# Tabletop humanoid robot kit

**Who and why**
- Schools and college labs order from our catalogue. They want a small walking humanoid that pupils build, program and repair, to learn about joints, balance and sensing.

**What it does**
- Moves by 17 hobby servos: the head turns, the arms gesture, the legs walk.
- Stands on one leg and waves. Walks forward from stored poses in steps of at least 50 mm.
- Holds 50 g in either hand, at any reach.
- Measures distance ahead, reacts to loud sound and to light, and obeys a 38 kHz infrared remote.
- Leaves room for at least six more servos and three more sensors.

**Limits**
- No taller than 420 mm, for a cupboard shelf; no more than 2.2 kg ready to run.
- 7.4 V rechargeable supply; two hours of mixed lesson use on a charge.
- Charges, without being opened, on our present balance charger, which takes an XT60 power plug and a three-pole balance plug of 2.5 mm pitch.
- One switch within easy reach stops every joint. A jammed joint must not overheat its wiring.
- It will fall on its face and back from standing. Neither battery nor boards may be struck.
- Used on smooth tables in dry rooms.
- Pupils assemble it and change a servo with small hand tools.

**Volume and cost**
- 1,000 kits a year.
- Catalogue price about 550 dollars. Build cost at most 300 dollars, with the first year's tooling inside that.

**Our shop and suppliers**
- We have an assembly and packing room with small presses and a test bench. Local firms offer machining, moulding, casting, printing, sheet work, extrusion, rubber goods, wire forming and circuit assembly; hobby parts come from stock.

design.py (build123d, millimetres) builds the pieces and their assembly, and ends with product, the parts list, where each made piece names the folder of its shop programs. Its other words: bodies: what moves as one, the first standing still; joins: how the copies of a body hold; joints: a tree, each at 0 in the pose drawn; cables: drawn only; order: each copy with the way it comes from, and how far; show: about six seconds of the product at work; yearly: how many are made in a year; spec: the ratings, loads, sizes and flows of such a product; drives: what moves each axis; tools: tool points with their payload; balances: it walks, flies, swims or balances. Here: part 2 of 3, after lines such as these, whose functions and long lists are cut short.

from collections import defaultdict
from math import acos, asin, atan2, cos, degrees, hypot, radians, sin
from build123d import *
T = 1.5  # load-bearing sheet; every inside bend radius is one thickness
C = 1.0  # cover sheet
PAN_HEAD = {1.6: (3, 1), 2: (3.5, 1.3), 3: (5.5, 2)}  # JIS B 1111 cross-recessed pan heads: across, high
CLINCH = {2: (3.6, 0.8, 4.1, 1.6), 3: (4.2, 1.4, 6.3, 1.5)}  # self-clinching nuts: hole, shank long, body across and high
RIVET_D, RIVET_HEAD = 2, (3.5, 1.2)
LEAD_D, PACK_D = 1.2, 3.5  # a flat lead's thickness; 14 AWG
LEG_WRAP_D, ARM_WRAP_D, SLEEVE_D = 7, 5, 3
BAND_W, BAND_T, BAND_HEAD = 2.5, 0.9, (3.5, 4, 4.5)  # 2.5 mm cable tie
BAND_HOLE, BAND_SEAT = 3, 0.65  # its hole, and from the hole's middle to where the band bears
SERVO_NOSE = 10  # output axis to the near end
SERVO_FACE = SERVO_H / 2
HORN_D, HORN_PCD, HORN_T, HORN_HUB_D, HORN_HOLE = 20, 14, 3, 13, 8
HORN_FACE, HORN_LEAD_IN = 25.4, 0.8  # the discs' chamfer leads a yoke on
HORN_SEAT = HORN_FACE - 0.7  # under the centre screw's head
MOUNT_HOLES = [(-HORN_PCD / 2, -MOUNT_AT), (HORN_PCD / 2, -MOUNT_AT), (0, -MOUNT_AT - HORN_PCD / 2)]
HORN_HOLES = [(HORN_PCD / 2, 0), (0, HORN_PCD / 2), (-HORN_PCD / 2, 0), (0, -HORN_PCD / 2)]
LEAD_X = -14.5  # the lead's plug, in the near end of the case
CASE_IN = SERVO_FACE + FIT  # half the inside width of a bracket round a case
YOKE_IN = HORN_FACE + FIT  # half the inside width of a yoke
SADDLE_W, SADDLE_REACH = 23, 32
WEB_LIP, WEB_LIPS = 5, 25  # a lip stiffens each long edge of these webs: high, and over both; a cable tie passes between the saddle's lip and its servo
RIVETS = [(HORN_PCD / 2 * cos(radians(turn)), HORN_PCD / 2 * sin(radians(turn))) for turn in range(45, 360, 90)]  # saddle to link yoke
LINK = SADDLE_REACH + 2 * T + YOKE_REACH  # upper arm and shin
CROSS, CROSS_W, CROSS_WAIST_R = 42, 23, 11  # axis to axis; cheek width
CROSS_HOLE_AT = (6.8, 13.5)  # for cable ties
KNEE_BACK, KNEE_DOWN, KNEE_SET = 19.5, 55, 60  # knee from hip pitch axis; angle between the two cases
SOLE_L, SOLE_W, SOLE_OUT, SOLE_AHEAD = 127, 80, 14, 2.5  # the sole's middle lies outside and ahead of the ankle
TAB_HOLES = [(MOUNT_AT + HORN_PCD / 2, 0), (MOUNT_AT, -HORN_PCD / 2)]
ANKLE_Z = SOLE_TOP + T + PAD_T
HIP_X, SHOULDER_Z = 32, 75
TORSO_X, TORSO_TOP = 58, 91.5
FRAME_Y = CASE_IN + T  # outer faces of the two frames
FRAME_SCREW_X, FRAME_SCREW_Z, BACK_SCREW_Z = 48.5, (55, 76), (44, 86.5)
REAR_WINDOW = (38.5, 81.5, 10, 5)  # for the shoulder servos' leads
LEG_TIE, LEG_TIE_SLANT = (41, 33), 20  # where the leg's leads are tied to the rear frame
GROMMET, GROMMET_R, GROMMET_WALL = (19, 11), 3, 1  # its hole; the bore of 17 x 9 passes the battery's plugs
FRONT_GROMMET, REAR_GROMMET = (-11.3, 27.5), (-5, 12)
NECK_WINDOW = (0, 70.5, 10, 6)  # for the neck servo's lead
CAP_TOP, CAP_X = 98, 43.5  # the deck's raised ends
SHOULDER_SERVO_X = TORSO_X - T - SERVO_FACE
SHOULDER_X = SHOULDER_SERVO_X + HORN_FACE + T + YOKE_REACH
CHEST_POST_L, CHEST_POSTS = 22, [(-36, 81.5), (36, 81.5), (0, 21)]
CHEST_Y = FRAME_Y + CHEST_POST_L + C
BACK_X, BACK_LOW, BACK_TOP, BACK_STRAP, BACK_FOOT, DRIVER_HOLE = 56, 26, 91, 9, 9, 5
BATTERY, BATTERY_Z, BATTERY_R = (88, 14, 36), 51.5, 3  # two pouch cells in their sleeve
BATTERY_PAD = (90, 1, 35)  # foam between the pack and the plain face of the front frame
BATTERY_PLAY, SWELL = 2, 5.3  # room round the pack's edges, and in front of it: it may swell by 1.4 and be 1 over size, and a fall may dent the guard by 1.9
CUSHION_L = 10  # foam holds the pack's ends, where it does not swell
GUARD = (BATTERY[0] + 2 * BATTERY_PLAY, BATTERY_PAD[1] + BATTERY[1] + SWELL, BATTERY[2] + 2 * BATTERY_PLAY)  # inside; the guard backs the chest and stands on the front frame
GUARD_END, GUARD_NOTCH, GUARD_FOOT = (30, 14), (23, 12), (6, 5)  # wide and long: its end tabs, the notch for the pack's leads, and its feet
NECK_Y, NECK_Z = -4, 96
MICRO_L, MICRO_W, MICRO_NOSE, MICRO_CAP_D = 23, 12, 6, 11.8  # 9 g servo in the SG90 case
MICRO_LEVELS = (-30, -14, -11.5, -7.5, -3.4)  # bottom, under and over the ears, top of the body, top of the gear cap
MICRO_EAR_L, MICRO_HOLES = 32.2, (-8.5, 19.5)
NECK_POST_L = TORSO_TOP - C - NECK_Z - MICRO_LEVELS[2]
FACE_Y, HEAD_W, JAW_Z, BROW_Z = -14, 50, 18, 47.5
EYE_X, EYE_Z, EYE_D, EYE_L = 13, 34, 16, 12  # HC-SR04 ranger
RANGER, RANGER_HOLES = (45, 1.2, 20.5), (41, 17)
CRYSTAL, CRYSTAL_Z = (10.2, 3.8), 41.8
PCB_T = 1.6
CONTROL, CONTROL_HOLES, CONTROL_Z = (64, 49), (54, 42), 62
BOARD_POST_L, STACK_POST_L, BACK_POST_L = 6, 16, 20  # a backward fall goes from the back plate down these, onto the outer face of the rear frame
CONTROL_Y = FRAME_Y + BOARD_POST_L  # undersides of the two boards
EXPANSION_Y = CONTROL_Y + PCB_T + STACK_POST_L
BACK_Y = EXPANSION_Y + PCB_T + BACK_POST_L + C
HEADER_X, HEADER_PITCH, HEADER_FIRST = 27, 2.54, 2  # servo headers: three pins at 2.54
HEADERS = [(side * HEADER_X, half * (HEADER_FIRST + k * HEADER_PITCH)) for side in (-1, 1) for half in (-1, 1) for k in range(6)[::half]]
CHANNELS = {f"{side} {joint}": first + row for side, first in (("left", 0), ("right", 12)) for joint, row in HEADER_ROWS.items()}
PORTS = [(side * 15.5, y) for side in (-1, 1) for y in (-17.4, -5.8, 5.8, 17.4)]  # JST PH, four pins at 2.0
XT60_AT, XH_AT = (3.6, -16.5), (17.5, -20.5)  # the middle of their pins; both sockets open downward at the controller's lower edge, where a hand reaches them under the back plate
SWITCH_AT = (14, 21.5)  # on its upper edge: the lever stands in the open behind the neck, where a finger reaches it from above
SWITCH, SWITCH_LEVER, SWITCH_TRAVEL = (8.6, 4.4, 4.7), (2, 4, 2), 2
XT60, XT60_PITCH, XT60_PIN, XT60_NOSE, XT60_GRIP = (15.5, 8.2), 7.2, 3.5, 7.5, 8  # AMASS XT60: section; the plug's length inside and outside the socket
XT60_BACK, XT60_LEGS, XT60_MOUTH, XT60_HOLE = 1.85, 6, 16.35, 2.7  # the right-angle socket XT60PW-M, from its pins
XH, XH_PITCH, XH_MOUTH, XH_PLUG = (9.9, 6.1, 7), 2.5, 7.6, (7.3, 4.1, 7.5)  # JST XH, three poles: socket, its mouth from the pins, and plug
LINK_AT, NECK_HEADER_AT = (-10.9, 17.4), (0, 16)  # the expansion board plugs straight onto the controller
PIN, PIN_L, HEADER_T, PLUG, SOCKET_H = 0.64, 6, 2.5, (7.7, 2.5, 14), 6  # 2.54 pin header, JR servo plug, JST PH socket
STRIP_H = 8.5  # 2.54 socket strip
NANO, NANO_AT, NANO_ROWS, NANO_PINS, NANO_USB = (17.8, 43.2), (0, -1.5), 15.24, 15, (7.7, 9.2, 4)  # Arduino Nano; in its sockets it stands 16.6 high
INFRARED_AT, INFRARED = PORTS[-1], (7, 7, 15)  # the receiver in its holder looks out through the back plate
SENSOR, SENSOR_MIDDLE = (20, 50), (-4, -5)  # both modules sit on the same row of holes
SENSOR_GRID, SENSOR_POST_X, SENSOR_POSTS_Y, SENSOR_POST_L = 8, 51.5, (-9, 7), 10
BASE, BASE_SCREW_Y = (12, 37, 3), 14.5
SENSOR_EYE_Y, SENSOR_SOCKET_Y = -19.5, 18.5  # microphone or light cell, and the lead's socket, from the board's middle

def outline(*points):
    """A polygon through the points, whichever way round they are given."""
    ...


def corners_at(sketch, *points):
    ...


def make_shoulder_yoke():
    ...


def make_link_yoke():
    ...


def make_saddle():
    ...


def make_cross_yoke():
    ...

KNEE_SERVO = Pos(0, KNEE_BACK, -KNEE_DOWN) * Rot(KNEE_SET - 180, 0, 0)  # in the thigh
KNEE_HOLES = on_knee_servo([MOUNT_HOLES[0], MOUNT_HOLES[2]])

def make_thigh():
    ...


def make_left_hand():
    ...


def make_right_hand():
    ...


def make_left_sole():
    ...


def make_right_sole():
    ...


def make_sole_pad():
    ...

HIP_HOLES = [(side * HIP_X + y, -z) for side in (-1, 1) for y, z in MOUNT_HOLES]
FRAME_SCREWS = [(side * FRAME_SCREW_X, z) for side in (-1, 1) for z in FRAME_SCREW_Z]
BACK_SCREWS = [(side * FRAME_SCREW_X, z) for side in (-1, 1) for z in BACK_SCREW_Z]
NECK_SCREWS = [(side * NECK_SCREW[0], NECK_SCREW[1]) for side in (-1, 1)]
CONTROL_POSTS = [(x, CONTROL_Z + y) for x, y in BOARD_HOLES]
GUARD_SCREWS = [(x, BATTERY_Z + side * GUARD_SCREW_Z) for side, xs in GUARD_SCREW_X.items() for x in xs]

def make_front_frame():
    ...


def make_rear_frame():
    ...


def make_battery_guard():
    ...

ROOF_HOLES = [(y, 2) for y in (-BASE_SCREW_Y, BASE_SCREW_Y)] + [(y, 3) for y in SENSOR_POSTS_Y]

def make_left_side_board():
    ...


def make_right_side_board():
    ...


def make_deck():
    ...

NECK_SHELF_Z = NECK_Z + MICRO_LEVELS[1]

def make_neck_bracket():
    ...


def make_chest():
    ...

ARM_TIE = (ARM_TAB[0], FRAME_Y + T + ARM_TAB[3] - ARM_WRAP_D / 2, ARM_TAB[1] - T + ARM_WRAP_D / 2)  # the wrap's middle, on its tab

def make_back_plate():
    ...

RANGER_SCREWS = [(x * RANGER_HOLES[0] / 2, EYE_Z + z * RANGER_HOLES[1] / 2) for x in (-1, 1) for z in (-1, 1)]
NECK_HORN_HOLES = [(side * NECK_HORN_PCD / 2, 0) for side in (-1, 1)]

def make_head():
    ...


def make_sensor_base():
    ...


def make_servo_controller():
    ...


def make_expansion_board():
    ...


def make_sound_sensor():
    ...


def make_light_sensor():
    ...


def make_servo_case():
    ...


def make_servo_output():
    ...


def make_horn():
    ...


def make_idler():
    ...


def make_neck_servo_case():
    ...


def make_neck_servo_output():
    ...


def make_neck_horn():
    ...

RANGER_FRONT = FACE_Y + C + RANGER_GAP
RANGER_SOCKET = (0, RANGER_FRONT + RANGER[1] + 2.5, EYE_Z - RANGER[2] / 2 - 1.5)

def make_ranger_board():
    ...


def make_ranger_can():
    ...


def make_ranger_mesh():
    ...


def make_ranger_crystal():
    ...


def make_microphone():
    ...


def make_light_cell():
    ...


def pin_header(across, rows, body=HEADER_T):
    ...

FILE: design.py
def socket_strip(rows):
    """Its contacts grip the pins."""
    with BuildPart() as strip:
        Box(HEADER_PITCH, rows * HEADER_PITCH, STRIP_H, align=(Align.CENTER, Align.CENTER, Align.MIN))
        with BuildSketch(Plane.XY.offset(STRIP_H)), GridLocations(0, HEADER_PITCH, 1, rows):
            Rectangle(PIN - 0.02, PIN)
        extrude(amount=-PIN_L - 0.5, mode=Mode.SUBTRACT)
    return strip.part


def make_servo_header():
    return pin_header(3, 6)


def make_neck_header():
    return pin_header(3, 1)


def make_link_header():
    return pin_header(1, 4, STACK_POST_L - STRIP_H)


def make_link_socket():
    return socket_strip(4)


def make_module_socket():
    return socket_strip(NANO_PINS)


def make_processor_module():
    """Arduino Nano on its two pin rows, with the USB socket at the lower edge."""
    with BuildPart() as module:
        with Locations((0, 0, HEADER_T)):
            Box(*NANO, PCB_T, align=(Align.CENTER, Align.CENTER, Align.MIN))
        with Locations(*[Pos(side * NANO_ROWS / 2, 0, HEADER_T) * Rot(180, 0, 0) for side in (-1, 1)]):
            add(pin_header(1, NANO_PINS))
        with Locations((0, -NANO[1] / 2 - 1.5, HEADER_T + PCB_T)):
            Box(*NANO_USB, align=(Align.CENTER, Align.MIN, Align.MIN))
        with Locations((0, -3, HEADER_T + PCB_T)):
            Box(7, 7, 1.2, rotation=(0, 0, 45), align=(Align.CENTER, Align.CENTER, Align.MIN))
    return module.part


def make_infrared_receiver():
    with BuildPart() as receiver:
        Box(*INFRARED, align=(Align.CENTER, Align.CENTER, Align.MIN))
        with Locations((0, 0, INFRARED[2])):
            Sphere(2)
    return receiver.part


def make_power_switch():
    with BuildPart() as case:
        Box(*SWITCH, align=(Align.CENTER, Align.CENTER, Align.MIN))
        with Locations((0, SWITCH[1] / 2, SWITCH[2] / 2)):
            Box(SWITCH_LEVER[0] + SWITCH_TRAVEL, 2, SWITCH_LEVER[2], mode=Mode.SUBTRACT)
    return case.part


def make_power_switch_lever():
    """Switched on."""
    with BuildPart() as lever:
        with Locations((-SWITCH_TRAVEL / 2, SWITCH[1] / 2 - 1, SWITCH[2] / 2)):
            Box(SWITCH_LEVER[0], SWITCH_LEVER[1] + 1, SWITCH_LEVER[2], align=(Align.CENTER, Align.MIN, Align.CENTER))
    return lever.part


def keyed(wide, high, key):
    """A plug's section; the two cut corners at one end let it go in one way only."""
    with BuildSketch(mode=Mode.PRIVATE) as section:
        Rectangle(wide, high)
        chamfer(section.vertices().group_by(Axis.X)[-1], key)
    return section.sketch


def make_battery_socket():
    """XT60PW-M, lying on its board with its mouth toward -Y."""
    mouth = Plane((0, -XT60_MOUTH, XT60[1] / 2), x_dir=(1, 0, 0), z_dir=(0, 1, 0))
    with BuildPart() as socket:
        with BuildSketch(mouth):
            add(keyed(*XT60, 2))
        extrude(amount=XT60_MOUTH + XT60_BACK)
        with BuildSketch(mouth):
            add(keyed(XT60[0] - 1.8, XT60[1] - 1.8, 1.5))
            with GridLocations(XT60_PITCH, 0, 2, 1):
                Circle(XT60_PIN / 2, mode=Mode.SUBTRACT)
        extrude(amount=XT60_NOSE + 0.5, mode=Mode.SUBTRACT)
    return socket.part


def make_battery_plug():
    """XT60 female, going in along Z. Its contacts grip the pins."""
    with BuildPart() as plug:
        with BuildSketch():
            add(keyed(*XT60, 2))
        extrude(amount=-XT60_GRIP)
        chamfer(plug.edges().filter_by(Axis.Z).group_by(Axis.X)[0], 0.8)
        with BuildSketch():
            add(keyed(XT60[0] - 2, XT60[1] - 2, 1.5))
            with GridLocations(XT60_PITCH, 0, 2, 1):
                Circle(XT60_PIN / 2 - 0.01, mode=Mode.SUBTRACT)
        extrude(amount=XT60_NOSE)
    return plug.part


def make_balance_socket():
    """JST S3B-XH-A-1, lying on its board with its mouth toward -Y."""
    mouth = Plane((0, -XH_MOUTH, XH[1] / 2), x_dir=(1, 0, 0), z_dir=(0, 1, 0))
    with BuildPart() as socket:
        with BuildSketch(mouth):
            Rectangle(*XH[:2])
        extrude(amount=XH[2])
        with BuildSketch(mouth):
            add(keyed(XH_PLUG[0] + 0.2, XH_PLUG[1] + 0.2, 0.6))
            with GridLocations(XH_PITCH, 0, 3, 1):
                Rectangle(PIN, PIN, mode=Mode.SUBTRACT)
        extrude(amount=PIN_L, mode=Mode.SUBTRACT)
    return socket.part


def make_balance_plug():
    """JST XHP-3, going in along Z."""
    with BuildPart() as plug:
        with BuildSketch(Plane.XY.offset(PIN_L)):
            add(keyed(*XH_PLUG[:2], 0.6))
        extrude(amount=-XH_PLUG[2])
        with BuildSketch(Plane.XY.offset(PIN_L - XH_PLUG[2])):
            Rectangle(XH[0], XH_PLUG[1])
        extrude(amount=1)
        with BuildSketch(Plane.XY.offset(PIN_L)), GridLocations(XH_PITCH, 0, 3, 1):
            Rectangle(PIN - 0.02, PIN)
        extrude(amount=-PIN_L - 0.5, mode=Mode.SUBTRACT)
    return plug.part


def make_servo_plug():
    """JR plug. Its contacts grip the pins. Turned round, it keeps plus on the middle pin and meets the signal through the controller's 1k resistor."""
    with BuildPart() as plug:
        with BuildSketch() as body:
            Rectangle(*PLUG[:2])
            chamfer(body.vertices().group_by(Axis.Y)[-1], 0.6)
        extrude(amount=PLUG[2])
        with BuildSketch(), GridLocations(HEADER_PITCH, 0, 3, 1):
            Rectangle(PIN - 0.02, PIN)
        extrude(amount=PIN_L + 0.5, mode=Mode.SUBTRACT)
    return plug.part


def make_battery():
    with BuildPart() as pack:
        with BuildSketch(Plane.YZ):
            RectangleRounded(*BATTERY[1:], BATTERY_R)
        extrude(amount=BATTERY[0] / 2, both=True)
        fillet([e for f in pack.faces().filter_by(Axis.X) for e in f.edges()], 1)
    return pack.part


def make_battery_pad():
    with BuildPart() as pad:
        Box(*BATTERY_PAD, align=(Align.CENTER, Align.MAX, Align.CENTER))
    return pad.part


def make_battery_cushion():
    """Foam tape folded into one end of the guard, as the pack squeezes it; about the pack's middle."""
    start, back = BATTERY[0] / 2 - CUSHION_L, BATTERY[1] / 2 - BATTERY_R
    front = -BATTERY[1] / 2 - SWELL
    with BuildPart() as cushion:
        with BuildSketch(Plane.YZ.offset(start)) as section:
            add(outline((back, -GUARD[2] / 2), (back, GUARD[2] / 2), (front, GUARD[2] / 2), (front, -GUARD[2] / 2)))
            fillet(section.vertices().group_by(Axis.X)[0], T)
        extrude(amount=CUSHION_L)
        with BuildSketch(Plane.XY) as end:
            add(outline((start, back), (GUARD[0] / 2, back), (GUARD[0] / 2, front), (start, front)))
            fillet(corners_at(end, (GUARD[0] / 2, front)), T)
        extrude(amount=GUARD_END[0] / 2, both=True)
        with BuildSketch(Plane.YZ):
            RectangleRounded(*BATTERY[1:], BATTERY_R)
        extrude(amount=BATTERY[0] / 2, mode=Mode.SUBTRACT)
    return cushion.part


def make_grommet():
    with BuildPart() as grommet:
        for z, thick, more in ((-GROMMET_WALL, GROMMET_WALL, GROMMET_WALL), (0, T, 0), (T, GROMMET_WALL, GROMMET_WALL)):
            with BuildSketch(Plane.XY.offset(z)):
                RectangleRounded(GROMMET[0] + 2 * more, GROMMET[1] + 2 * more, GROMMET_R + more)
                RectangleRounded(GROMMET[0] - 2 * GROMMET_WALL, GROMMET[1] - 2 * GROMMET_WALL, GROMMET_R - GROMMET_WALL, mode=Mode.SUBTRACT)
            extrude(amount=thick)
    return grommet.part


def cable_tie(corners, d, head):
    """A tie drawn tight round a bundle of diameter d along Z, and round what it is tied to: corners, anticlockwise. head: the angle at which its head stands."""
    touch = lambda p, turn: Vector(d / 2, 0).rotate(Axis.Z, degrees(atan2(p[1], p[0]) + turn * acos(d / 2 / hypot(*p))))
    with BuildPart() as tie:
        with BuildSketch():
            with BuildSketch(mode=Mode.PRIVATE) as inside:
                add(outline((0, 0), tuple(touch(corners[0], -1))[:2], *corners, tuple(touch(corners[-1], 1))[:2]))
                Circle(d / 2)
            add(inside.sketch)
            offset(amount=BAND_T)
            add(inside.sketch, mode=Mode.SUBTRACT)
        extrude(amount=BAND_W / 2, both=True)
        with PolarLocations(d / 2, 1, head):
            Box(*BAND_HEAD, align=(Align.MIN, Align.CENTER, Align.CENTER))
    return tie.part


def strip_tie(d, strip):
    """Through a hole at -X, and round a strip of sheet under the bundle."""
    return cable_tie([(-d / 2, -d / 2 - T), (strip - d / 2, -d / 2 - T)], d, 0)


def make_yoke_tie():
    return strip_tie(LEG_WRAP_D, CROSS_W / 2 - CROSS_HOLE_AT[0] - BAND_SEAT)


def make_frame_tie():
    return strip_tie(LEG_WRAP_D, LEG_WRAP_D)


def make_tab_tie():
    return strip_tie(ARM_WRAP_D, ARM_WRAP_D)


ARM_WRAP_X = (WEB_LIPS + ARM_WRAP_D) / 2  # the wrap lies on the upper arm's inner lips


def make_arm_tie():
    """Through the middle hole of both webs, and round their lips; the saddle is at +Y."""
    hole, lip = HORN_HOLE / 2 - 0.25, WEB_LIPS / 2
    corners = [(lip, WEB_LIP), (lip - T, WEB_LIP), (lip - T, 2 * T), (lip - 2 * T, T), (hole, T), (hole, -T), (lip - T, -WEB_LIP), (lip, -WEB_LIP)]
    return cable_tie([(x - ARM_WRAP_X, y) for x, y in corners], ARM_WRAP_D, -25)


HEAD_LEAD_D = 3  # its four wires, bunched


def make_post_tie():
    """Round a back post, with the head's lead on its upper flat."""
    flats = POSTS["Back post"][1]
    corner = lambda turn: (flats / 2 / cos(radians(30)) * cos(radians(turn)), flats / 2 / cos(radians(30)) * sin(radians(turn)) - (flats + HEAD_LEAD_D) / 2)
    return cable_tie([corner(turn) for turn in (180, 240, 300, 360)], HEAD_LEAD_D, 45)


def make_screw(d, length):
    across, high = PAN_HEAD[d]
    with BuildPart() as screw:
        Cylinder(across / 2, high, align=(Align.CENTER, Align.CENTER, Align.MIN))
        fillet(screw.edges().sort_by(Axis.Z)[-1], 0.55 * high)
        Cylinder(d / 2, length, align=(Align.CENTER, Align.CENTER, Align.MAX))
        with BuildSketch(Plane.XY.offset(high)):
            Rectangle(d, d / 4)
            Rectangle(d / 4, d)
        extrude(amount=-0.6 * high, mode=Mode.SUBTRACT)
    return screw.part


def make_rivet():
    """As set, through two webs."""
    across, high = RIVET_HEAD
    with BuildPart() as rivet:
        with BuildSketch(Plane.XZ):
            with BuildLine():
                TangentArc((0, high), (across / 2, 0), tangent=(1, 0))
                Polyline((across / 2, 0), (RIVET_D / 2, 0), (RIVET_D / 2, -T), (0, -T), (0, high))
            make_face()
        revolve(axis=Axis.Z)
        mirror(about=Plane.XY.offset(-T))
    return rivet.part


def make_hexagon(bore, flats, high):
    """A nut or a hexagon spacer."""
    with BuildPart() as nut:
        with BuildSketch():
            RegularPolygon(flats / 2, 6, major_radius=False)
            Circle(bore / 2, mode=Mode.SUBTRACT)
        extrude(amount=high)
    return nut.part


def make_clinch_nut(d):
    hole, shank, across, high = CLINCH[d]
    with BuildPart() as nut:
        Cylinder(across / 2, high, align=(Align.CENTER, Align.CENTER, Align.MIN))
        Cylinder(hole / 2 + 0.015, shank, align=(Align.CENTER, Align.CENTER, Align.MAX))
        Hole(d / 2)
    return nut.part


def make_tube(bore, across, long):
    """A round spacer."""
    with BuildPart() as tube:
        with BuildSketch():
            Circle(across / 2)
            Circle(bore / 2, mode=Mode.SUBTRACT)
        extrude(amount=long)
    return tube.part


POSTS = {"Chest post": (2, 3.5, CHEST_POST_L, 4, 6), "Neck post": (2, 3.5, NECK_POST_L, 6, 4),
         "Board post": (3, 5, BOARD_POST_L, 0, BOARD_POST_L), "Stack post": (3, 5, STACK_POST_L, 0, STACK_POST_L),  # tapped through; one screw from inside the rear frame carries both
         "Back post": (3, 5, BACK_POST_L, 6, 6)}  # thread, across flats, long, stud, tapped depth


def make_post(d, flats, length, stud, depth):
    with BuildPart() as post:
        with BuildSketch():
            RegularPolygon(flats / 2, 6, major_radius=False)
        extrude(amount=length)
        if stud:
            Cylinder(d / 2, stud, align=(Align.CENTER, Align.CENTER, Align.MAX))
        with Locations((0, 0, length)):
            Hole(d / 2, depth)
    return post.part


SIDES = {"right": -1, "left": 1}
LEAN_BACK, LEAN_SIDE = 5, 4
POSE = {
    "neck": -4,
    "right shoulder pitch": -36, "right shoulder roll": 9.5, "right elbow": -60,
    "left shoulder pitch": -77, "left shoulder roll": 20, "left elbow": -43,
    "right hip roll": 2, "right hip pitch": -9, "right knee": 56,
    "left hip roll": 11.5, "left hip pitch": -58, "left knee": 84,
}
TRAVEL = {"neck": (-90, 90), "shoulder pitch": (-135, 135), "shoulder roll": (-10, 170), "elbow": (-90, 90), "hip roll": (-15, 80),
          "hip pitch": (-90, 45), "knee": (0, 140), "ankle pitch": (-60, 60), "ankle roll": (-30, 21)}  # at 22 the ankle's yoke meets its servo; the leg is straight at a knee of 20


def chain(name, s):
    """One side's joints: name, the link that it sits on, the link that it moves, its place and its axis."""
    pitch, roll = (1, 0, 0), (0, -s, 0)
    rows = [("shoulder pitch", None, "shoulder", (s * SHOULDER_X, 0, SHOULDER_Z), pitch), ("shoulder roll", "shoulder", "upper arm", (0, 0, 0), roll),
            ("elbow", "upper arm", "forearm", (0, 0, -LINK), roll),
            ("hip roll", None, "hip", (s * HIP_X, 0, 0), roll), ("hip pitch", "hip", "thigh", (0, 0, -CROSS), pitch), ("knee", "thigh", "shin", (0, KNEE_BACK, -KNEE_DOWN), pitch),
            ("ankle pitch", "shin", "ankle", (0, 0, -LINK), pitch), ("ankle roll", "ankle", "foot", (0, 0, -CROSS), roll)]
    return [(f"{name} {joint}", f"{name} {on}" if on else "torso", f"{name} {moves}", at, axis) for joint, on, moves, at, axis in rows]


JOINTS = [("neck", "torso", "head", (0, NECK_Y, NECK_Z), (0, 0, 1)), *chain("right", -1), *chain("left", 1)]
point = lambda frame, *at: (frame * Pos(*at)).position
way = lambda frame, *to: point(frame, *to) - frame.position


def links(pose, hips=0):
    frames = {"torso": Pos(0, 0, hips) * Rot(-LEAN_BACK, LEAN_SIDE, 0)}
    for joint, on, moves, at, axis in JOINTS:
        frames[moves] = frames[on] * Pos(*at) * Rot(*[pose.get(joint, 0) * a for a in axis])
    return frames


def stand(pose):
    """Sets the ankles so that both soles lie flat, and the right knee so that both touch the floor; gives the hips' height."""
    for _ in range(25):
        frames = links(pose)
        for name, s in SIDES.items():
            up = way(frames[f"{name} shin"].inverse(), 0, 0, 1)
            pose[f"{name} ankle pitch"], pose[f"{name} ankle roll"] = degrees(atan2(-up.Y, up.Z)), degrees(asin(-s * up.X))
        right, left = (links(pose)[f"{name} foot"].position.Z for name in SIDES)
        pose["right knee"] += (left - right) * 1.4
    return ANKLE_Z - right


AT = links(POSE, stand(POSE))
TORSO = AT["torso"]

# ---------------------------------------------------------------- copies, and the order in which they go together
PLACES, BODIES, JOINS, DRIVES, LEADS, ORDER = defaultdict(list), {link: [] for link in AT}, [], {}, {}, []
HORN_FORWARD = Rot(0, 0, -90)
FACING = {(1, 0, 0): Rot(0, 90, 0), (-1, 0, 0): Rot(0, -90, 0), (0, 1, 0): Rot(-90, 0, 0), (0, -1, 0): Rot(90, 0, 0), (0, 0, 1): Rot(0, 0, 0), (0, 0, -1): Rot(180, 0, 0)}
BRACKET_SCREW, FRAME_SCREW, CASE_SCREW, CENTRE_SCREW = "Screw M2x4", "Screw M2x5", "Screw M2x6", "Centre screw M3x6"


def copy(piece, link, place):
    PLACES[piece].append(place)
    BODIES[link].append(name := f"{piece}-{len(PLACES[piece])}")
    return name


def put(names, frame=None, to=None, travel=30):
    names = [names] if isinstance(names, str) else names
    return {"put": names, "from": list(way(frame, *to)), "travel": travel} if to else {"put": names}


def group(name, steps):
    ORDER.append({"group": name, "steps": steps})
    return "@" + name


def drive_in(piece, link, frame, seats, out):
    """Screws or posts with their seats at these points of the frame and their heads toward out."""
    return put([copy(piece, link, frame * Pos(*seat) * FACING[out]) for seat in seats], frame, out, 15)


def clinch(piece, sheet, seats, out):
    """Presses nuts into a sheet of the torso."""
    step = drive_in(piece, "torso", TORSO, seats, out)
    JOINS.extend([name, sheet, "press"] for name in step["put"])
    return {**step, "travel": 8}


def cheek_screws(piece, link, frame, half, holes):
    return [drive_in(piece, link, frame, [(e * half, y, z) for y, z in holes], (e, 0, 0)) for e in (-1, 1)]


def servo(joint, case_link, case_at, horn_link, horn_at, idler=True):
    """A servo with its discs. Gives its two copies, the steps that fit the discs, and those that screw a yoke to them."""
    kind = "Wide servo" if joint.endswith(("knee", "shoulder pitch")) else "Servo"
    unit = DRIVES[joint] = [copy(f"{kind} case", case_link, case_at), copy(f"{kind} output", horn_link, horn_at)]
    LEADS[joint] = (case_link, case_at)
    horn = copy("Horn", horn_link, horn_at)
    discs, screws = [put(horn, horn_at, (1, 0, 0), 10)], [drive_in(CENTRE_SCREW, horn_link, horn_at, [(HORN_SEAT, 0, 0)], (1, 0, 0))]
    if idler:
        discs.append(put(copy("Idler", horn_link, horn_at * Rot(0, 0, 180)), horn_at, (-1, 0, 0), 10))
        screws += [drive_in(CENTRE_SCREW, case_link, case_at, [(-HORN_SEAT, 0, 0)], (-1, 0, 0)), *cheek_screws(BRACKET_SCREW, horn_link, horn_at, YOKE_IN + T, HORN_HOLES)]
    else:
        screws.append(drive_in(BRACKET_SCREW, horn_link, horn_at, [(HORN_FACE + T, y, z) for y, z in HORN_HOLES], (1, 0, 0)))
    return unit, discs, screws


def saddled(link, at, unit, discs):
    """Upper arm or shin: a servo in a saddle that is riveted back to back to a link yoke."""
    return group(link, [put(copy("Link yoke", link, at * Pos(0, 0, -LINK) * Rot(180, 0, 0))), put(copy("Saddle", link, at), at, (0, 0, 1)),
                        drive_in("Rivet", link, at, [(x, y, -SADDLE_REACH) for x, y in RIVETS], (0, 0, 1)),
                        put(unit, at, (0, 0, 1)), *cheek_screws(CASE_SCREW, link, at, CASE_IN + T, MOUNT_HOLES), *discs])


def build_leg(name, s):
    hip, thigh, shin, ankle, foot = (f"{name} {link}" for link in ("hip", "thigh", "shin", "ankle", "foot"))
    out = Rot(0, 0, 90 - 90 * s)  # the pitch servos' horns face outward
    shin_servo = AT[shin] * Pos(0, 0, -LINK) * Rot(180, 0, 0) * out
    roll, roll_discs, roll_screws = servo(f"{name} ankle roll", foot, AT[foot] * Rot(0, -90 * s, 0) * HORN_FORWARD, ankle, AT[ankle] * Pos(0, 0, -CROSS) * HORN_FORWARD)
    pitch, pitch_discs, pitch_screws = servo(f"{name} ankle pitch", shin, shin_servo, ankle, AT[ankle] * out)
    knee, knee_discs, knee_screws = servo(f"{name} knee", thigh, AT[thigh] * KNEE_SERVO * out, shin, AT[shin] * out)
    swing, swing_discs, swing_screws = servo(f"{name} hip pitch", thigh, AT[thigh] * out, hip, AT[hip] * Pos(0, 0, -CROSS) * out)
    sole = copy(f"{name.title()} sole", foot, AT[foot])
    pads = [copy("Sole pad", foot, AT[foot] * Pos(s * SOLE_OUT, -SOLE_AHEAD, -ANKLE_Z) * Rot(0, 0, turn)) for turn in (0, 180)]
    JOINS.extend([pad, sole, "glue"] for pad in pads)
    lower = saddled(shin, shin_servo, pitch, pitch_discs)
    upper = group(thigh, [put(copy("Thigh", thigh, AT[thigh])), put(swing, AT[thigh], (0, 1, 0)), put(knee, AT[thigh], (0, 1, 0)),
                          *cheek_screws(CASE_SCREW, thigh, AT[thigh], CASE_IN + T, MOUNT_HOLES + KNEE_HOLES), *swing_discs, *knee_discs])
    return group(f"{name} leg", [
        put(sole), put(pads, AT[foot], (0, 0, -1), 10), put(roll, AT[foot], (0, 0, 1)),
        *[drive_in(CASE_SCREW, foot, AT[foot], [(s * x, e * FRAME_Y, z) for x, z in TAB_HOLES], (0, e, 0)) for e in (-1, 1)], *roll_discs,
        put(copy("Cross yoke", ankle, AT[ankle] * Pos(0, 0, -CROSS / 2)), AT[ankle], (0, 0, 1)), *roll_screws,
        put(lower, AT[ankle], (0, 0, 1)), *pitch_screws, put(upper, AT[shin], (0, 0, 1)), *knee_screws,
        put(copy("Cross yoke", hip, AT[hip] * Pos(0, 0, -CROSS / 2) * HORN_FORWARD), AT[hip], (0, 0, 1)), *swing_screws])

def build_arm(name, s):
    """Gives the arm, and the steps that screw it into the shoulder yoke."""
    shoulder, upper, fore = (f"{name} {link}" for link in ("shoulder", "upper arm", "forearm"))
    roll, roll_discs, roll_screws = servo(f"{name} shoulder roll", upper, AT[upper] * HORN_FORWARD, shoulder, AT[shoulder] * HORN_FORWARD)
    elbow, elbow_discs, elbow_screws = servo(f"{name} elbow", fore, AT[fore] * HORN_FORWARD, upper, AT[upper] * Pos(0, 0, -LINK) * HORN_FORWARD)
    hand = AT[fore] * Rot(0, 0, 90 * s)
    lock = drive_in(CASE_SCREW, fore, AT[fore] * HORN_FORWARD, [(-CASE_IN - C, y, z) for y, z in MOUNT_HOLES[:2]], (-1, 0, 0))  # through the rear cheek
    forearm = group(fore, [put(elbow), put(copy(f"{name.title()} hand", fore, hand), hand, (0, 0, -1)), *cheek_screws(CASE_SCREW, fore, hand, CASE_IN + C, MOUNT_HOLES[2:]), lock, *elbow_discs])
    return group(f"{name} arm", [put(saddled(upper, AT[upper] * HORN_FORWARD, roll, roll_discs)), put(forearm, AT[upper], (0, 0, -1)), *elbow_screws]), roll_screws


def build_side(name, s):
    """Gives the side board with its shoulder servo, and the steps that hang the shoulder yoke on it."""
    shoulder, out = f"{name} shoulder", Rot(0, 0, 90 - 90 * s)
    case, horn = TORSO * Pos(s * SHOULDER_SERVO_X, 0, SHOULDER_Z) * out, AT[shoulder] * Pos(s * (SHOULDER_SERVO_X - SHOULDER_X), 0, 0) * out
    unit, discs, screws = servo(f"{name} shoulder pitch", "torso", case, shoulder, horn, idler=False)
    board = copy(f"{name.title()} side board", "torso", TORSO)
    nuts = [clinch("Clinch nut M2", board, [(s * FRAME_SCREW_X, e * (CASE_IN - T), z) for z in heights], (0, -e, 0)) for e, heights in ((-1, FRAME_SCREW_Z), (1, FRAME_SCREW_Z + BACK_SCREW_Z))]
    nuts += [clinch(f"Clinch nut M{d}", board, [(s * SENSOR_POST_X, y, CAP_TOP - C - T)], (0, 0, -1)) for y, d in ROOF_HOLES]
    side = group(f"{name} side", [put(board), *nuts, put(unit, case, (-1, 0, 0)),
                                  drive_in(CASE_SCREW, "torso", case, [(SERVO_FACE + T, y, z) for y, z in MOUNT_HOLES], (1, 0, 0)), *discs])
    return side, [put(copy("Shoulder yoke", shoulder, AT[shoulder] * Rot(0, 90 * s, 0) * HORN_FORWARD), horn, (1, 0, 0)), *screws]


def build_head():
    head = AT["head"]
    front = lambda x, z, ahead=0: head * Pos(x, RANGER_FRONT - ahead, z) * FACING[0, -1, 0]
    ranger = [copy("Ranger board", "head", head), copy("Ranger crystal", "head", front(0, CRYSTAL_Z)),
              *[copy(piece, "head", front(e * EYE_X, EYE_Z, ahead)) for e in (-1, 1) for piece, ahead in (("Ranger can", 0), ("Ranger mesh", EYE_L - 2))]]
    return group("head", [put(copy("Head", "head", head)), drive_in("Screw M1.6x6", "head", head, [(x, FACE_Y, z) for x, z in RANGER_SCREWS], (0, -1, 0)),
                          drive_in("Ranger spacer", "head", head, [(x, FACE_Y + C, z) for x, z in RANGER_SCREWS], (0, 1, 0)), put(ranger, head, (0, 1, 0), 40),
                          drive_in("Nut M1.6", "head", head, [(x, RANGER_FRONT + RANGER[1], z) for x, z in RANGER_SCREWS], (0, 1, 0))])


def build_board(piece, at, above, below=None):
    """Gives a board with its larger parts soldered on above and below it, and the copies of those parts by name."""
    board, parts = copy(piece, "torso", at), {}
    steps = [put(board)]
    for side, kinds in ((1, above), (-1, below or {})):
        for part, places in kinds.items():
            parts[part] = [copy(part, "torso", place) for place in places]
            JOINS.extend([name, board, "solder"] for name in parts[part])
            levers = [copy("Power switch lever", "torso", place) for place in places if part == "Power switch"]
            steps.append(put(parts[part] + levers, at, (0, 0, side), 10))
    return group(piece.lower(), steps), parts


def plug_in(joint, header):
    plug = copy("Servo plug", "torso", PLUG_AT[joint])
    JOINS.append([plug, header, "press"])  # spring contacts that a hand pulls off
    return put(plug, PLUG_AT[joint], (0, 0, 1), 10)


CONTROL_AT, EXPANSION_AT = (TORSO * Pos(0, y, CONTROL_Z) * Rot(90, 180, 0) for y in (CONTROL_Y, EXPANSION_Y))
SENSOR_Z = CAP_TOP + BASE[2] + SENSOR_POST_L
SENSOR_AT = {name: TORSO * Pos(s * SENSOR_POST_X + SENSOR_MIDDLE[0], SENSOR_MIDDLE[1], SENSOR_Z) for name, s in SIDES.items()}
PLUG_AT = {joint: CONTROL_AT * Pos(*HEADERS[k], PCB_T + HEADER_T) for joint, k in CHANNELS.items()}
PLUG_AT["neck"] = EXPANSION_AT * Pos(NECK_HEADER_AT[0], NECK_HEADER_AT[1] + 4, -HEADER_PITCH / 2) * FACING[0, 1, 0]
BATTERY_AT = TORSO * Pos(0, -FRAME_Y - BATTERY_PAD[1] - BATTERY[1] / 2, BATTERY_Z)
XT60_PLUG_AT, XH_PLUG_AT = (CONTROL_AT * Pos(x, y - mouth, PCB_T + high / 2) * FACING[0, 1, 0] for (x, y), mouth, high in ((XT60_AT, XT60_MOUTH, XT60[1]), (XH_AT, XH_MOUTH, XH[1])))
YOKE_TIE = (YOKE_IN + T + LEG_WRAP_D / 2, CROSS_HOLE_AT[0] + BAND_SEAT + LEG_WRAP_D / 2)  # the wrap's middle, outside the outer cheek and at its rear edge
HIP_TIE, ANKLE_TIE = (*YOKE_TIE, CROSS_HOLE_AT[1] - CROSS), (*YOKE_TIE, -CROSS_HOLE_AT[1])
FRAME_TIE, ELBOW_TIE = (LEG_TIE[0], FRAME_Y + LEG_WRAP_D / 2, LEG_TIE[1]), (-ARM_WRAP_X, 0, -SADDLE_REACH - T)
POST_TIE = (CONTROL_HOLES[0] / 2, EXPANSION_Y + PCB_T + BACK_POST_L / 2, CONTROL_Z + (CONTROL_HOLES[1] + POSTS["Back post"][1] + HEAD_LEAD_D) / 2)


def tie(piece, link, to, at, x_way, y_way, s=1):
    """A cable tie on the piece named by to, with its bundle's middle and its own x and y in the link's frame; s mirrors them for the right side."""
    at, x_way, y_way = (Vector(s * x, y, z) for x, y, z in (at, x_way, y_way))
    name = copy(piece, link, AT[link] * Plane(at, x_dir=x_way, z_dir=x_way.cross(y_way)).location)
    JOINS.append([name, next(held for held in BODIES[link] if held.startswith(to)), "tie"])
    return name


def tie_limbs():
    """Each wrap is tied where it leaves the torso and on its limb, so that no joint and no snag pulls at a plug. The arm's tie is threaded before the servo goes into the saddle."""
    slant = (cos(radians(LEG_TIE_SLANT)), 0, sin(radians(LEG_TIE_SLANT)))
    return {"in_place": "tied", "put": [name for side, s in SIDES.items() for name in (
        tie("Frame tie", "torso", "Rear frame", FRAME_TIE, slant, (0, 1, 0), s), tie("Tab tie", "torso", "Rear frame", ARM_TIE, (0, 1, 0), (0, 0, 1), s),
        tie("Yoke tie", f"{side} hip", "Cross yoke", HIP_TIE, (0, 1, 0), (1, 0, 0), s), tie("Yoke tie", f"{side} ankle", "Cross yoke", ANKLE_TIE, (0, 1, 0), (1, 0, 0), s),
        tie("Arm tie", f"{side} upper arm", "Saddle", ELBOW_TIE, (-1, 0, 0), (0, 0, 1), s))]}


def build_robot():
    torso = lambda piece, place=Pos(): copy(piece, "torso", TORSO * place)
    wall = lambda piece, e, y, holes: drive_in(piece, "torso", TORSO, [(x, e * y, z) for x, z in holes], (0, e, 0))
    roof = lambda piece, z, holes: drive_in(piece, "torso", TORSO, [(x, y, z) for x, y in holes], (0, 0, 1))
    legs, arms, sides = ({name: build(name, s) for name, s in SIDES.items()} for build in (build_leg, build_arm, build_side))
    hips = {name: servo(f"{name} hip roll", "torso", TORSO * Pos(s * HIP_X, 0, 0) * Rot(0, 180, 0) * HORN_FORWARD, f"{name} hip", AT[f"{name} hip"] * HORN_FORWARD) for name, s in SIDES.items()}
    neck = DRIVES["neck"] = [torso("Neck servo case", Pos(0, NECK_Y, NECK_Z)), copy("Neck servo output", "head", AT["head"])]
    ears = [(0, NECK_Y + y) for y in MICRO_HOLES]
    posts = [(s * SENSOR_POST_X, y) for s in SIDES.values() for y in SENSOR_POSTS_Y]
    rear, front = (Pos(0, y, 0) * FACING[0, -1, 0] for y in (FRAME_Y, -CASE_IN))
    head, front_frame, rear_frame, bracket = build_head(), torso("Front frame", front), torso("Rear frame", rear), torso("Neck bracket")
    front_wall = group("front wall", [put(front_frame), clinch("Clinch nut M2", front_frame, [(x, -CASE_IN, z) for x, z in GUARD_SCREWS], (0, 1, 0)),
                                      put(torso("Grommet", front * Pos(*FRONT_GROMMET)), TORSO, (0, -1, 0), 10), wall("Chest post", -1, FRAME_Y, CHEST_POSTS),
                                      drive_in("Nut M2", "torso", TORSO, [(x, -CASE_IN, z) for x, z in CHEST_POSTS], (0, 1, 0))])
    neck_unit = group("neck", [put(bracket), clinch("Clinch nut M2", bracket, [(x, T - CASE_IN, z) for x, z in NECK_SCREWS], (0, 1, 0)), put(neck, TORSO, (1, 0, 0)),
                               roof("Neck post", NECK_Z + MICRO_LEVELS[2], ears), drive_in("Nut M2", "torso", TORSO, [(x, y, NECK_SHELF_Z - T) for x, y in ears], (0, 0, -1))])
    battery, pad, guard = copy("Battery", "torso", BATTERY_AT), torso("Battery pad", Pos(0, -FRAME_Y, BATTERY_Z)), torso("Battery guard")
    cushions = [copy("Battery cushion", "torso", BATTERY_AT * Rot(0, turn, 0)) for turn in (0, 180)]
    JOINS.extend([[pad, front_frame, "glue"], *[[cushion, guard, "glue"] for cushion in cushions]])
    lined_guard = group("guard", [put(guard), put(cushions, TORSO, (0, 1, 0))])
    modules = [build_board(piece, at, {eye: [at * Pos(0, SENSOR_EYE_Y, PCB_T)]})[0] for piece, eye, at in zip(("Sound sensor", "Light sensor"), ("Microphone", "Light cell"), SENSOR_AT.values())]
    blocks = [CONTROL_AT * Pos(first[0], (first[1] + last[1]) / 2, PCB_T) for first, last in zip(HEADERS[::6], HEADERS[5::6])]
    singles = {part: [CONTROL_AT * Pos(*at, PCB_T)] for part, at in (("Link socket", LINK_AT), ("Battery socket", XT60_AT), ("Balance socket", XH_AT), ("Power switch", SWITCH_AT))}
    controller, lower = build_board("Servo controller", CONTROL_AT, {"Servo header": blocks, **singles})
    nano_at = EXPANSION_AT * Pos(*NANO_AT, PCB_T)
    expansion, upper = build_board("Expansion board", EXPANSION_AT,
                                   {"Module socket": [nano_at * Pos(side * NANO_ROWS / 2, 0, 0) for side in (-1, 1)], "Infrared receiver": [EXPANSION_AT * Pos(*INFRARED_AT, PCB_T)]},
                                   {"Neck header": [PLUG_AT["neck"] * Pos(0, 0, -HEADER_T)], "Link header": [EXPANSION_AT * Pos(*LINK_AT) * FACING[0, 0, -1]]})
    nano = copy("Processor module", "torso", nano_at * Pos(0, 0, STRIP_H))
    JOINS.extend([*[[nano, socket, "press"] for socket in upper["Module socket"]], [*upper["Link header"], *lower["Link socket"], "press"]])  # spring contacts
    plugs = [copy("Battery plug", "torso", XT60_PLUG_AT), copy("Balance plug", "torso", XH_PLUG_AT)]
    JOINS.extend([plug, *lower[socket], "press"] for plug, socket in zip(plugs, ("Battery socket", "Balance socket")))  # spring contacts
    ORDER.extend([
        put(rear_frame), drive_in("Screw M3x14", "torso", TORSO, [(x, CASE_IN, z) for x, z in CONTROL_POSTS], (0, -1, 0)), wall("Board post", 1, FRAME_Y, CONTROL_POSTS),
        put(torso("Grommet", rear * Pos(*REAR_GROMMET)), TORSO, (0, 1, 0), 10),
        *[put(hips[name][0], TORSO, (0, -1, 0), 40) for name in SIDES], *[put(sides[name][0], TORSO, (0, -1, 0), 50) for name in SIDES],
        wall(CASE_SCREW, 1, FRAME_Y, HIP_HOLES), wall(FRAME_SCREW, 1, FRAME_Y, FRAME_SCREWS),
        put(front_wall, TORSO, (0, -1, 0)), wall(CASE_SCREW, -1, FRAME_Y, HIP_HOLES), wall(FRAME_SCREW, -1, FRAME_Y, FRAME_SCREWS),
        put(neck_unit, TORSO, (0, 0, 1)), wall(FRAME_SCREW, -1, FRAME_Y, NECK_SCREWS),
        put(torso("Deck"), TORSO, (0, 0, 1)), roof(BRACKET_SCREW, TORSO_TOP, ears),
        roof("Sensor base", CAP_TOP, [(s * SENSOR_POST_X, 0) for s in SIDES.values()]),
        roof("Screw M2x8", CAP_TOP + BASE[2], [(s * SENSOR_POST_X, e * BASE_SCREW_Y) for s in SIDES.values() for e in (-1, 1)]),
        roof("Sensor spacer", CAP_TOP + BASE[2], posts),
        *[put(module, TORSO, (0, 0, 1)) for module in modules],
        roof("Screw M3x20", SENSOR_Z + PCB_T, posts),
        put(copy("Neck horn", "head", AT["head"]), TORSO, (0, 0, 1)), put(head, TORSO, (0, 0, 1)),
        drive_in(CASE_SCREW, "head", AT["head"], [(0, 0, C)], (0, 0, 1)), drive_in("Screw M1.6x4", "head", AT["head"], [(x, y, C) for x, y in NECK_HORN_HOLES], (0, 0, 1)),
    ])
    for name, s in SIDES.items():
        ORDER.extend([*hips[name][1], put(legs[name], AT[f"{name} hip"], (0, 0, -1)), *hips[name][2]])
    for name, s in SIDES.items():
        ORDER.extend([*sides[name][1], put(arms[name][0], AT[f"{name} shoulder"], (s, 0, 0), 40), *arms[name][1]])
    ORDER.extend([
        put(controller, TORSO, (0, 1, 0)), *[plug_in(joint, lower["Servo header"][k // 6]) for joint, k in CHANNELS.items()], tie_limbs(),
        wall("Stack post", 1, CONTROL_Y + PCB_T, CONTROL_POSTS), put(expansion, TORSO, (0, 1, 0)), plug_in("neck", *upper["Neck header"]),
        back_posts := wall("Back post", 1, EXPANSION_Y + PCB_T, CONTROL_POSTS), put(nano, TORSO, (0, 1, 0), 10),
        {"put": [tie("Post tie", "torso", back_posts["put"][-1], POST_TIE, (1, 0, 0), (0, 0, 1))], "in_place": "tied"},
        put(torso("Back plate"), TORSO, (0, 1, 0), 50), wall(CASE_SCREW, 1, FRAME_Y + C, BACK_SCREWS), wall("Screw M3x6", 1, BACK_Y, CONTROL_POSTS),
        put(pad, TORSO, (0, -1, 0), 10), put(battery, TORSO, (0, -1, 0), 10),  # its two plugs are passed back through both grommets first
        put(lined_guard, TORSO, (0, -1, 0), 18), wall(CASE_SCREW, -1, FRAME_Y + T, GUARD_SCREWS),
        put(torso("Chest"), TORSO, (0, -1, 0), 22), wall(BRACKET_SCREW, -1, CHEST_Y, CHEST_POSTS), put(plugs, TORSO, (0, 0, -1), 10),
    ])


build_robot()

# ---------------------------------------------------------------- wiring
def stop(link, *place, to=None, frame=None):
    """A point of a cable on a link, in the link's frame or another, with the cable's direction if that is fixed."""
    frame = frame or AT[link]
    return link, point(frame, *place), way(frame, *to).normalized() if to else None


def sided(name, link, x, y, z, to=None):
    """The same on the right or the left, with x outward."""
    return stop(link if link == "torso" else f"{name} {link}", SIDES[name] * x, y, z, to=to and (SIDES[name] * to[0], *to[1:]))


def smooth(stops):
    """Gives each free point the direction of an arc through it and its neighbours."""
    arc = lambda a, b, c: ((b - a).normalized() * (c - b).length + (c - b).normalized() * (b - a).length).normalized()
    places = [at for _, at, _ in stops]
    places = [places[0] * 2 - places[1], *places, places[-1] * 2 - places[-2]]
    return [(link, at, to or arc(*places[k:k + 3])) for k, (link, at, to) in enumerate(stops)]


def cable(d, stops, finish="black rubber"):
    return {"d": d, "finish": finish, "through": [[link, list(at), list(to)] for link, at, to in smooth(stops)]}


def ribbon(d, stops, start, end, finishes):
    """Wires side by side; start and end are the steps from one wire to the next at the two plugs."""
    stops, wires = smooth(stops), []
    for k, finish in enumerate(finishes):
        steps = [start + (end - start) * (i / (len(stops) - 1)) for i in range(len(stops))]
        wires.append(cable(d, [(link, at + step * (k - (len(finishes) - 1) / 2), to) for (link, at, to), step in zip(stops, steps)], finish))
    return wires


def wrapped(wrap, turn, off=LEAD_D):
    """A lead's place inside a spiral wrap."""
    side, stops = wrap[0][2].cross(Vector(1, 1, 1)), []
    for link, at, to in wrap:
        side = to.cross(side).cross(to).normalized()
        stops.append((link, at + side.rotate(Axis((0, 0, 0), to), turn) * off, to))
    return stops


def servo_lead(joint, *stops):
    """From the plug on the controller, outward over its neighbours, to the plug in the servo's case."""
    link, case = LEADS[joint]
    plug, out = PLUG_AT[joint], -SIDES[joint.split()[0]]
    return cable(LEAD_D, [stop("torso", 0, 0, PLUG[2], to=(0, 0, 1), frame=plug), stop("torso", out * 4.5, 0, PLUG[2] + 4, frame=plug), *stops,
                          stop(link, LEAD_X, 0, SERVO_NOSE + 0.6, to=(0, 0, -1), frame=case)])


def leg_cables(name, s):
    """The wrap is tied to the rear frame, the hip's yoke and the ankle's yoke, and hangs in bows between them: 74 and 154 long, where the joints' ranges ask 71 and 151.
    A lead that leaves it keeps close to its servo's case, inside the circle that the yoke's web sweeps."""
    on = lambda link, *place, to=None: sided(name, link, *place, to=to)
    knee = lambda x, y, z: stop(f"{name} thigh", s * x, y, z, frame=AT[f"{name} thigh"] * KNEE_SERVO)
    bow = {"right": [on("torso", 50, 34, 14), on("hip", 29, 29, -6.5)], "left": [on("torso", 54, 36, 13), on("hip", 30, 31.5, -7)]}
    hang = {"right": [on("thigh", 35, 7.5, -12), on("thigh", 34, 5.5, -37.5), on("shin", 34, 0, -23), on("shin", 34, 7, -54)],
            "left": [on("thigh", 35.5, 17, -16), on("thigh", 32, 19, -40), on("shin", 36.5, -8, -23), on("shin", 37, -1, -52)]}
    slant = Vector(sin(radians(LEG_TIE_SLANT)), 0, -cos(radians(LEG_TIE_SLANT)))
    wrap = smooth([on("torso", *(Vector(FRAME_TIE) - slant * BAND_W / 2), to=(slant.X, 0.3, slant.Z)), *bow[name], on("hip", *HIP_TIE, to=(0.08, -0.4, -1)), *hang[name],
                   on("ankle", *(Vector(ANKLE_TIE) - (0, 0, BAND_W / 2)), to=(0, 0, -1))])
    row = lambda k: CONTROL_Z + HEADERS[k][1]
    lead = lambda k, count: [on("torso", 37.5 + 0.6 * k, 45, row(k) - 0.5), on("torso", 38 + 0.4 * k, 31 - 0.9 * k, 44 + 1.2 * k), *wrapped(wrap, 72 * k)[:count]]
    return [
        cable(LEG_WRAP_D, wrap, "black plastic"),
        servo_lead(f"{name} ankle roll", *lead(0, None), on("ankle", 26, 23, -25), on("ankle", 11, 31, -34), on("ankle", 0, 31, -CROSS), on("foot", -14, 28, -3), on("foot", -17.5, 20, -1)),
        servo_lead(f"{name} ankle pitch", *lead(1, 7), on("shin", 29, 13, -40), on("shin", 15, 14.5, -48), on("shin", -3, 12.5, -60), on("shin", -12, 7, -73)),
        servo_lead(f"{name} knee", *lead(2, 5), on("thigh", 29, 15, -28), knee(16, -16, -19), knee(7, -12, -8), knee(-4, -12.5, 4), knee(-12, -7, 15)),
        servo_lead(f"{name} hip pitch", *lead(3, 4), on("thigh", 33, 14, -5), on("thigh", 23, 16, -13), on("thigh", 10, 12.5, -6), on("thigh", -4, 12.5, 6), on("thigh", -12, 7, 15)),
        servo_lead(f"{name} hip roll", *lead(4, 3), on("hip", 23, 23, -15), on("hip", 14, 17.5, -17), on("torso", HIP_X + 5, 15, -16)),
    ]


def arm_cables(name, s):
    """The wrap is tied to its tab, leaves by the notched window in the back plate's side, and hangs in a loop behind the shoulder, 153 long or more for a longest way of 140, to its tie on the upper arm.
    The shoulder's lead runs from there up the servo's inner face, inside the circle that the yoke's web sweeps. The sleeve loops inside the elbow's yoke."""
    on = lambda link, *place, to=None: sided(name, link, *place, to=to)
    loop = {"right": [on("torso", 74, 56.5, 67.5), on("torso", 81.5, 61.5, 47), on("torso", 79, 45, 29.5), on("upper arm", -16, 30, -26)],
            "left": [on("torso", 72.5, 50.5, 65), on("torso", 81, 45, 50), on("torso", 79.5, 18, 39.5), on("upper arm", -15, 26, -23.5)]}
    x, y, z = ARM_TIE
    wrap = smooth([on("torso", x - BAND_W / 2, y, z, to=(1, 0, 0)), on("torso", BACK_X, y + 1, z, to=(1, 0.15, 0)), *loop[name],
                   on("upper arm", *ELBOW_TIE, to=(0, -1, -0.15)), on("upper arm", -18, -8, -36, to=(-0.45, -1, -0.5))])
    sleeve = smooth([wrap[-1], on("upper arm", -15, -17.5, -40), on("upper arm", -6.5, -19, -40), on("upper arm", 0, -11, -37.5, to=(0.1, 1, 0)), on("forearm", 0, 8, 20, to=(0, 1, 0))])
    return [
        cable(ARM_WRAP_D, wrap, "black plastic"), cable(SLEEVE_D, sleeve, "black plastic"),
        servo_lead(f"{name} elbow", on("torso", x + 1, y + 1, z - 0.7, to=(1, -0.35, 0.1)), *wrapped(wrap, 0)[1:-1], *sleeve),
        servo_lead(f"{name} shoulder roll", on("torso", x + 1, y + 1, z + 0.7, to=(1, -0.35, -0.1)), *wrapped(wrap, 180)[1:-1],
                   on("upper arm", -14.5, -8, -27), on("upper arm", -12, -1, -15), on("upper arm", -12.5, 10, 3), on("upper arm", -6.5, 14, 15.5)),
        servo_lead(f"{name} shoulder pitch", on("torso", 37.5, 44, 79.5), on("torso", REAR_WINDOW[0], FRAME_Y, REAR_WINDOW[1], to=(0, -1, 0.1)), on("torso", 33, 11, 88), on("torso", 24.5, 3.3, 89.3, to=(-0.65, -0.75, 0))),
    ]


def supply_cables():
    """The pack's own two leads run back through both grommets and up to their plugs: two wires of 14 AWG, and the three of the balance lead."""
    on = lambda *place, to=None: stop("torso", *place, to=to)
    wide, black, red = way(TORSO, 1, 0, 0), "black rubber", "#c02018 rubber"
    (front_x, front_z), (rear_x, rear_z) = FRONT_GROMMET, REAR_GROMMET
    run = lambda x: [on(front_x + x, -FRAME_Y - 10, BATTERY_Z - BATTERY[2] / 2, to=(0, 0.5, -1)), on(front_x + x, T / 2 - FRAME_Y, front_z - 2, to=(0, 1, -0.25)),
                     on(rear_x + x, FRAME_Y - T / 2, rear_z - 1.5, to=(0, 1, -0.1))]
    power = [*run(2), stop("torso", 0, 0, -XT60_GRIP, to=(0, 0, 1), frame=XT60_PLUG_AT)]
    balance = [*run(-6), on(-15, 40, 13), on(-17, 37, 25), stop("torso", 0, 0, PIN_L - XH_PLUG[2], to=(0, 0, 1), frame=XH_PLUG_AT)]
    return [*ribbon(PACK_D, power, wide * (PACK_D + 0.1), wide * XT60_PITCH, [black, red]), *ribbon(LEAD_D, balance, wide * LEAD_D, wide * XH_PITCH, [black, "white rubber", red])]


def body_cables():
    on = lambda *place, to=None: stop("torso", *place, to=to)
    port = lambda k: [stop("torso", *PORTS[k], PCB_T + high, to=(0, 0, -1), frame=EXPANSION_AT) for high in (SOCKET_H, 0)]
    module = lambda name: [stop("torso", 0, y, PCB_T + 2.4, to=(0, 1, 0), frame=SENSOR_AT[name]) for y in (SENSOR_SOCKET_Y, SENSOR[1] / 2)]
    wide, high, four = way(TORSO, 1, 0, 0), way(TORSO, 0, 0, 1), ["black rubber"] * 4
    sound = [*module("right"), on(-55, 28, 107), on(-49, 31, 97), on(-38, 50, 89), on(-34, 59, 74), on(-21, 59, 67.8, to=(1, 0, 0)), *port(6)]
    light = [*module("left"), on(42, 28, 109), on(38, 42, 94), on(37.5, 56, 83), on(32, 59.5, 70), on(21, 59, 67.8, to=(-1, 0, 0)), *port(2)]
    bunch = wrapped(smooth([stop("head", 0, 12, 15), on(-1, 25, 105), on(4, 33, 94), on(18, 42, 91), on(*POST_TIE, to=(0, 1, 0)), on(21.5, 63.5, 86, to=(-1, 0, -0.5))]), 0, 0)
    ranger = [cable(LEAD_D, [stop("head", (k - 1.5) * 1.4, RANGER_SOCKET[1] + 2.5, RANGER_SOCKET[2], to=(0, 1, -0.3)), *wrapped(bunch, 90 * k, (HEAD_LEAD_D - LEAD_D) / 2),
                             *[(link, at + high * (k - 1.5) * 2, to) for link, at, to in port(3)]]) for k in range(4)]
    neck = [on(0, NECK_Y + MICRO_L - MICRO_NOSE, NECK_WINDOW[1], to=(0, 1, 0)), on(0, 19, NECK_WINDOW[1], to=(0, 1, 0)), on(1, 24, 76, to=(0.25, 0, 1)),
            on(9, 25, 91), on(3, 37, 102), stop("torso", 0, 0, PLUG[2], to=(0, 0, -1), frame=PLUG_AT["neck"])]
    return [*ribbon(LEAD_D, sound, wide * 2, high * -2, four), *ribbon(LEAD_D, light, wide * 2, high * -2, four), *ranger,
            *ribbon(LEAD_D, neck, wide * 1.3, wide * HEADER_PITCH, ["#e08a1e rubber", "#c02018 rubber", "#5a3214 rubber"])]


# Supply rails
#   PACK  7.4 V, 44 A, where the battery's own protection cuts off and resets itself: by the pack's 14 AWG lead, through two grommets, to the keyed XT60 socket J25 on the controller (45 A, 60 A peak)
#   Nothing charges on board. Both of the pack's plugs are drawn out under the back plate, and the kit's 2S balance charger, on its extension lead, fills each cell to 4.2 V; in use the balance plug rests in J29, which has no tracks
#   VS    7.4 V, 44 A: PACK through the transistors Q1 to Q4, which like their tracks are rated at 50 A, so that the pack cuts off first; it bears all sixteen servos at stall (38.4 A) and AUX. The slide switch SW1 behind the neck is the stop, and cuts every servo and all boards
#   AUX   7.4 V, 0.8 A: VS through the resettable fuse F25 (1.1 A), for the two regulators and the processor module; the link header carries it and the serial line (controller J28 to expansion J8)
#   +3V3  3.3 V, 0.1 A: regulator U2 on the controller, for its processor, lamps and low-battery buzzer
#   +5V   5 V, 0.7 A: step-down converter U1 (2 A) on the expansion board, for the neck servo (0.65 A at stall) by a track of its own
#   PORT_V  5 V, 0.05 A: +5V through the filter L2 and C7, for the sensors; the sound sensor makes its own 3.3 V from it, for its capsule and thresholds
#   The module's own USB feeds only the module (diode D1), and can load it while the controller is on (diode D2 in the serial line)
# Motors: each servo has its own driver and potentiometer, and takes supply, ground and a pulse by one three-wire lead (2.4 A at stall, plugs 3 A); only these plugs have no key
#   each of the controller's channels has 1k in its signal, and in its supply a resettable fuse that holds 1 A and trips at 1.8 A: it passes walking (0.7 A) and a starting peak, and opens on a servo that stays jammed
#   left ankle roll, ankle pitch, knee, hip pitch, hip roll: controller J1 to J5, on VS, in the left leg's spiral wrap; the right leg: J13 to J17
#   left elbow and shoulder roll: J10 and J11, on VS, in the left arm's wrap; shoulder pitch: J12, through the rear frame's window; the right arm: J22 to J24
#   neck: expansion J9, on +5V, by its own brown, red and orange lead
# Sensors, each on PORT_V by a four-wire lead to the expansion board: ranger J4 (D3, D4), light J3 (D10, A0), sound J7 (A2, A1); the infrared receiver U2 is on that board
CABLES = [*[wire for name, s in SIDES.items() for wire in leg_cables(name, s) + arm_cables(name, s)], *body_cables(), *supply_cables()]

SCREWS = {"Screw M1.6x4": (1.6, 4), "Screw M1.6x6": (1.6, 6), BRACKET_SCREW: (2, 4), FRAME_SCREW: (2, 5), CASE_SCREW: (2, 6), "Screw M2x8": (2, 8),
          "Screw M3x6": (3, 6), "Screw M3x14": (3, 14), "Screw M3x20": (3, 20), CENTRE_SCREW: (3, 6)}


def copies(piece, shape):
    return [place * shape for place in PLACES[piece]]


if __name__ == "__main__":
    case, output = make_servo_case(), make_servo_output()
    assembly = Compound(children=[
        *copies("Rear frame", make_rear_frame()),  # Rear frame
        *copies("Front frame", make_front_frame()),  # Front frame
        *copies("Right side board", make_right_side_board()),  # Right side board
        *copies("Left side board", make_left_side_board()),  # Left side board
        *copies("Deck", make_deck()),  # Deck
        *copies("Neck bracket", make_neck_bracket()),  # Neck bracket
        *copies("Chest", make_chest()),  # Chest
        *copies("Battery guard", make_battery_guard()),  # Battery guard
        *copies("Back plate", make_back_plate()),  # Back plate
        *copies("Head", make_head()),  # Head
        *copies("Shoulder yoke", make_shoulder_yoke()),  # Shoulder yoke
        *copies("Saddle", make_saddle()),  # Saddle
        *copies("Link yoke", make_link_yoke()),  # Link yoke
        *copies("Right hand", make_right_hand()),  # Right hand
        *copies("Left hand", make_left_hand()),  # Left hand
        *copies("Cross yoke", make_cross_yoke()),  # Cross yoke
        *copies("Thigh", make_thigh()),  # Thigh
        *copies("Right sole", make_right_sole()),  # Right sole
        *copies("Left sole", make_left_sole()),  # Left sole
        *copies("Sole pad", make_sole_pad()),  # Sole pad
        *copies("Sensor base", make_sensor_base()),  # Sensor base
        *copies("Sound sensor", make_sound_sensor()),  # Sound sensor
        *copies("Light sensor", make_light_sensor()),  # Light sensor
        *copies("Servo controller", make_servo_controller()),  # Servo controller
        *copies("Expansion board", make_expansion_board()),  # Expansion board
        *copies("Servo case", case),  # Servo case
        *copies("Servo output", output),  # Servo output
        *copies("Wide servo case", case),  # Wide servo case
        *copies("Wide servo output", output),  # Wide servo output
        *copies("Horn", make_horn()),  # Horn
        *copies("Idler", make_idler()),  # Idler
        *copies("Neck servo case", make_neck_servo_case()),  # Neck servo case
        *copies("Neck servo output", make_neck_servo_output()),  # Neck servo output
        *copies("Neck horn", make_neck_horn()),  # Neck horn
        *copies("Neck post", make_post(*POSTS["Neck post"])),  # Neck post
        *copies("Ranger board", make_ranger_board()),  # Ranger board
        *copies("Ranger can", make_ranger_can()),  # Ranger can
        *copies("Ranger mesh", make_ranger_mesh()),  # Ranger mesh
        *copies("Ranger crystal", make_ranger_crystal()),  # Ranger crystal
        *copies("Microphone", make_microphone()),  # Microphone
        *copies("Light cell", make_light_cell()),  # Light cell
        *copies("Servo header", make_servo_header()),  # Servo header
        *copies("Neck header", make_neck_header()),  # Neck header
        *copies("Power switch", make_power_switch()),  # Power switch
        *copies("Power switch lever", make_power_switch_lever()),  # Power switch lever
        *copies("Battery socket", make_battery_socket()),  # Battery socket
        *copies("Balance socket", make_balance_socket()),  # Balance socket
        *copies("Link header", make_link_header()),  # Link header
        *copies("Link socket", make_link_socket()),  # Link socket
        *copies("Module socket", make_module_socket()),  # Module socket
        *copies("Processor module", make_processor_module()),  # Processor module
        *copies("Infrared receiver", make_infrared_receiver()),  # Infrared receiver
        *copies("Servo plug", make_servo_plug()),  # Servo plug
        *copies("Battery", make_battery()),  # Battery
        *copies("Battery pad", make_battery_pad()),  # Battery pad
        *copies("Battery cushion", make_battery_cushion()),  # Battery cushion
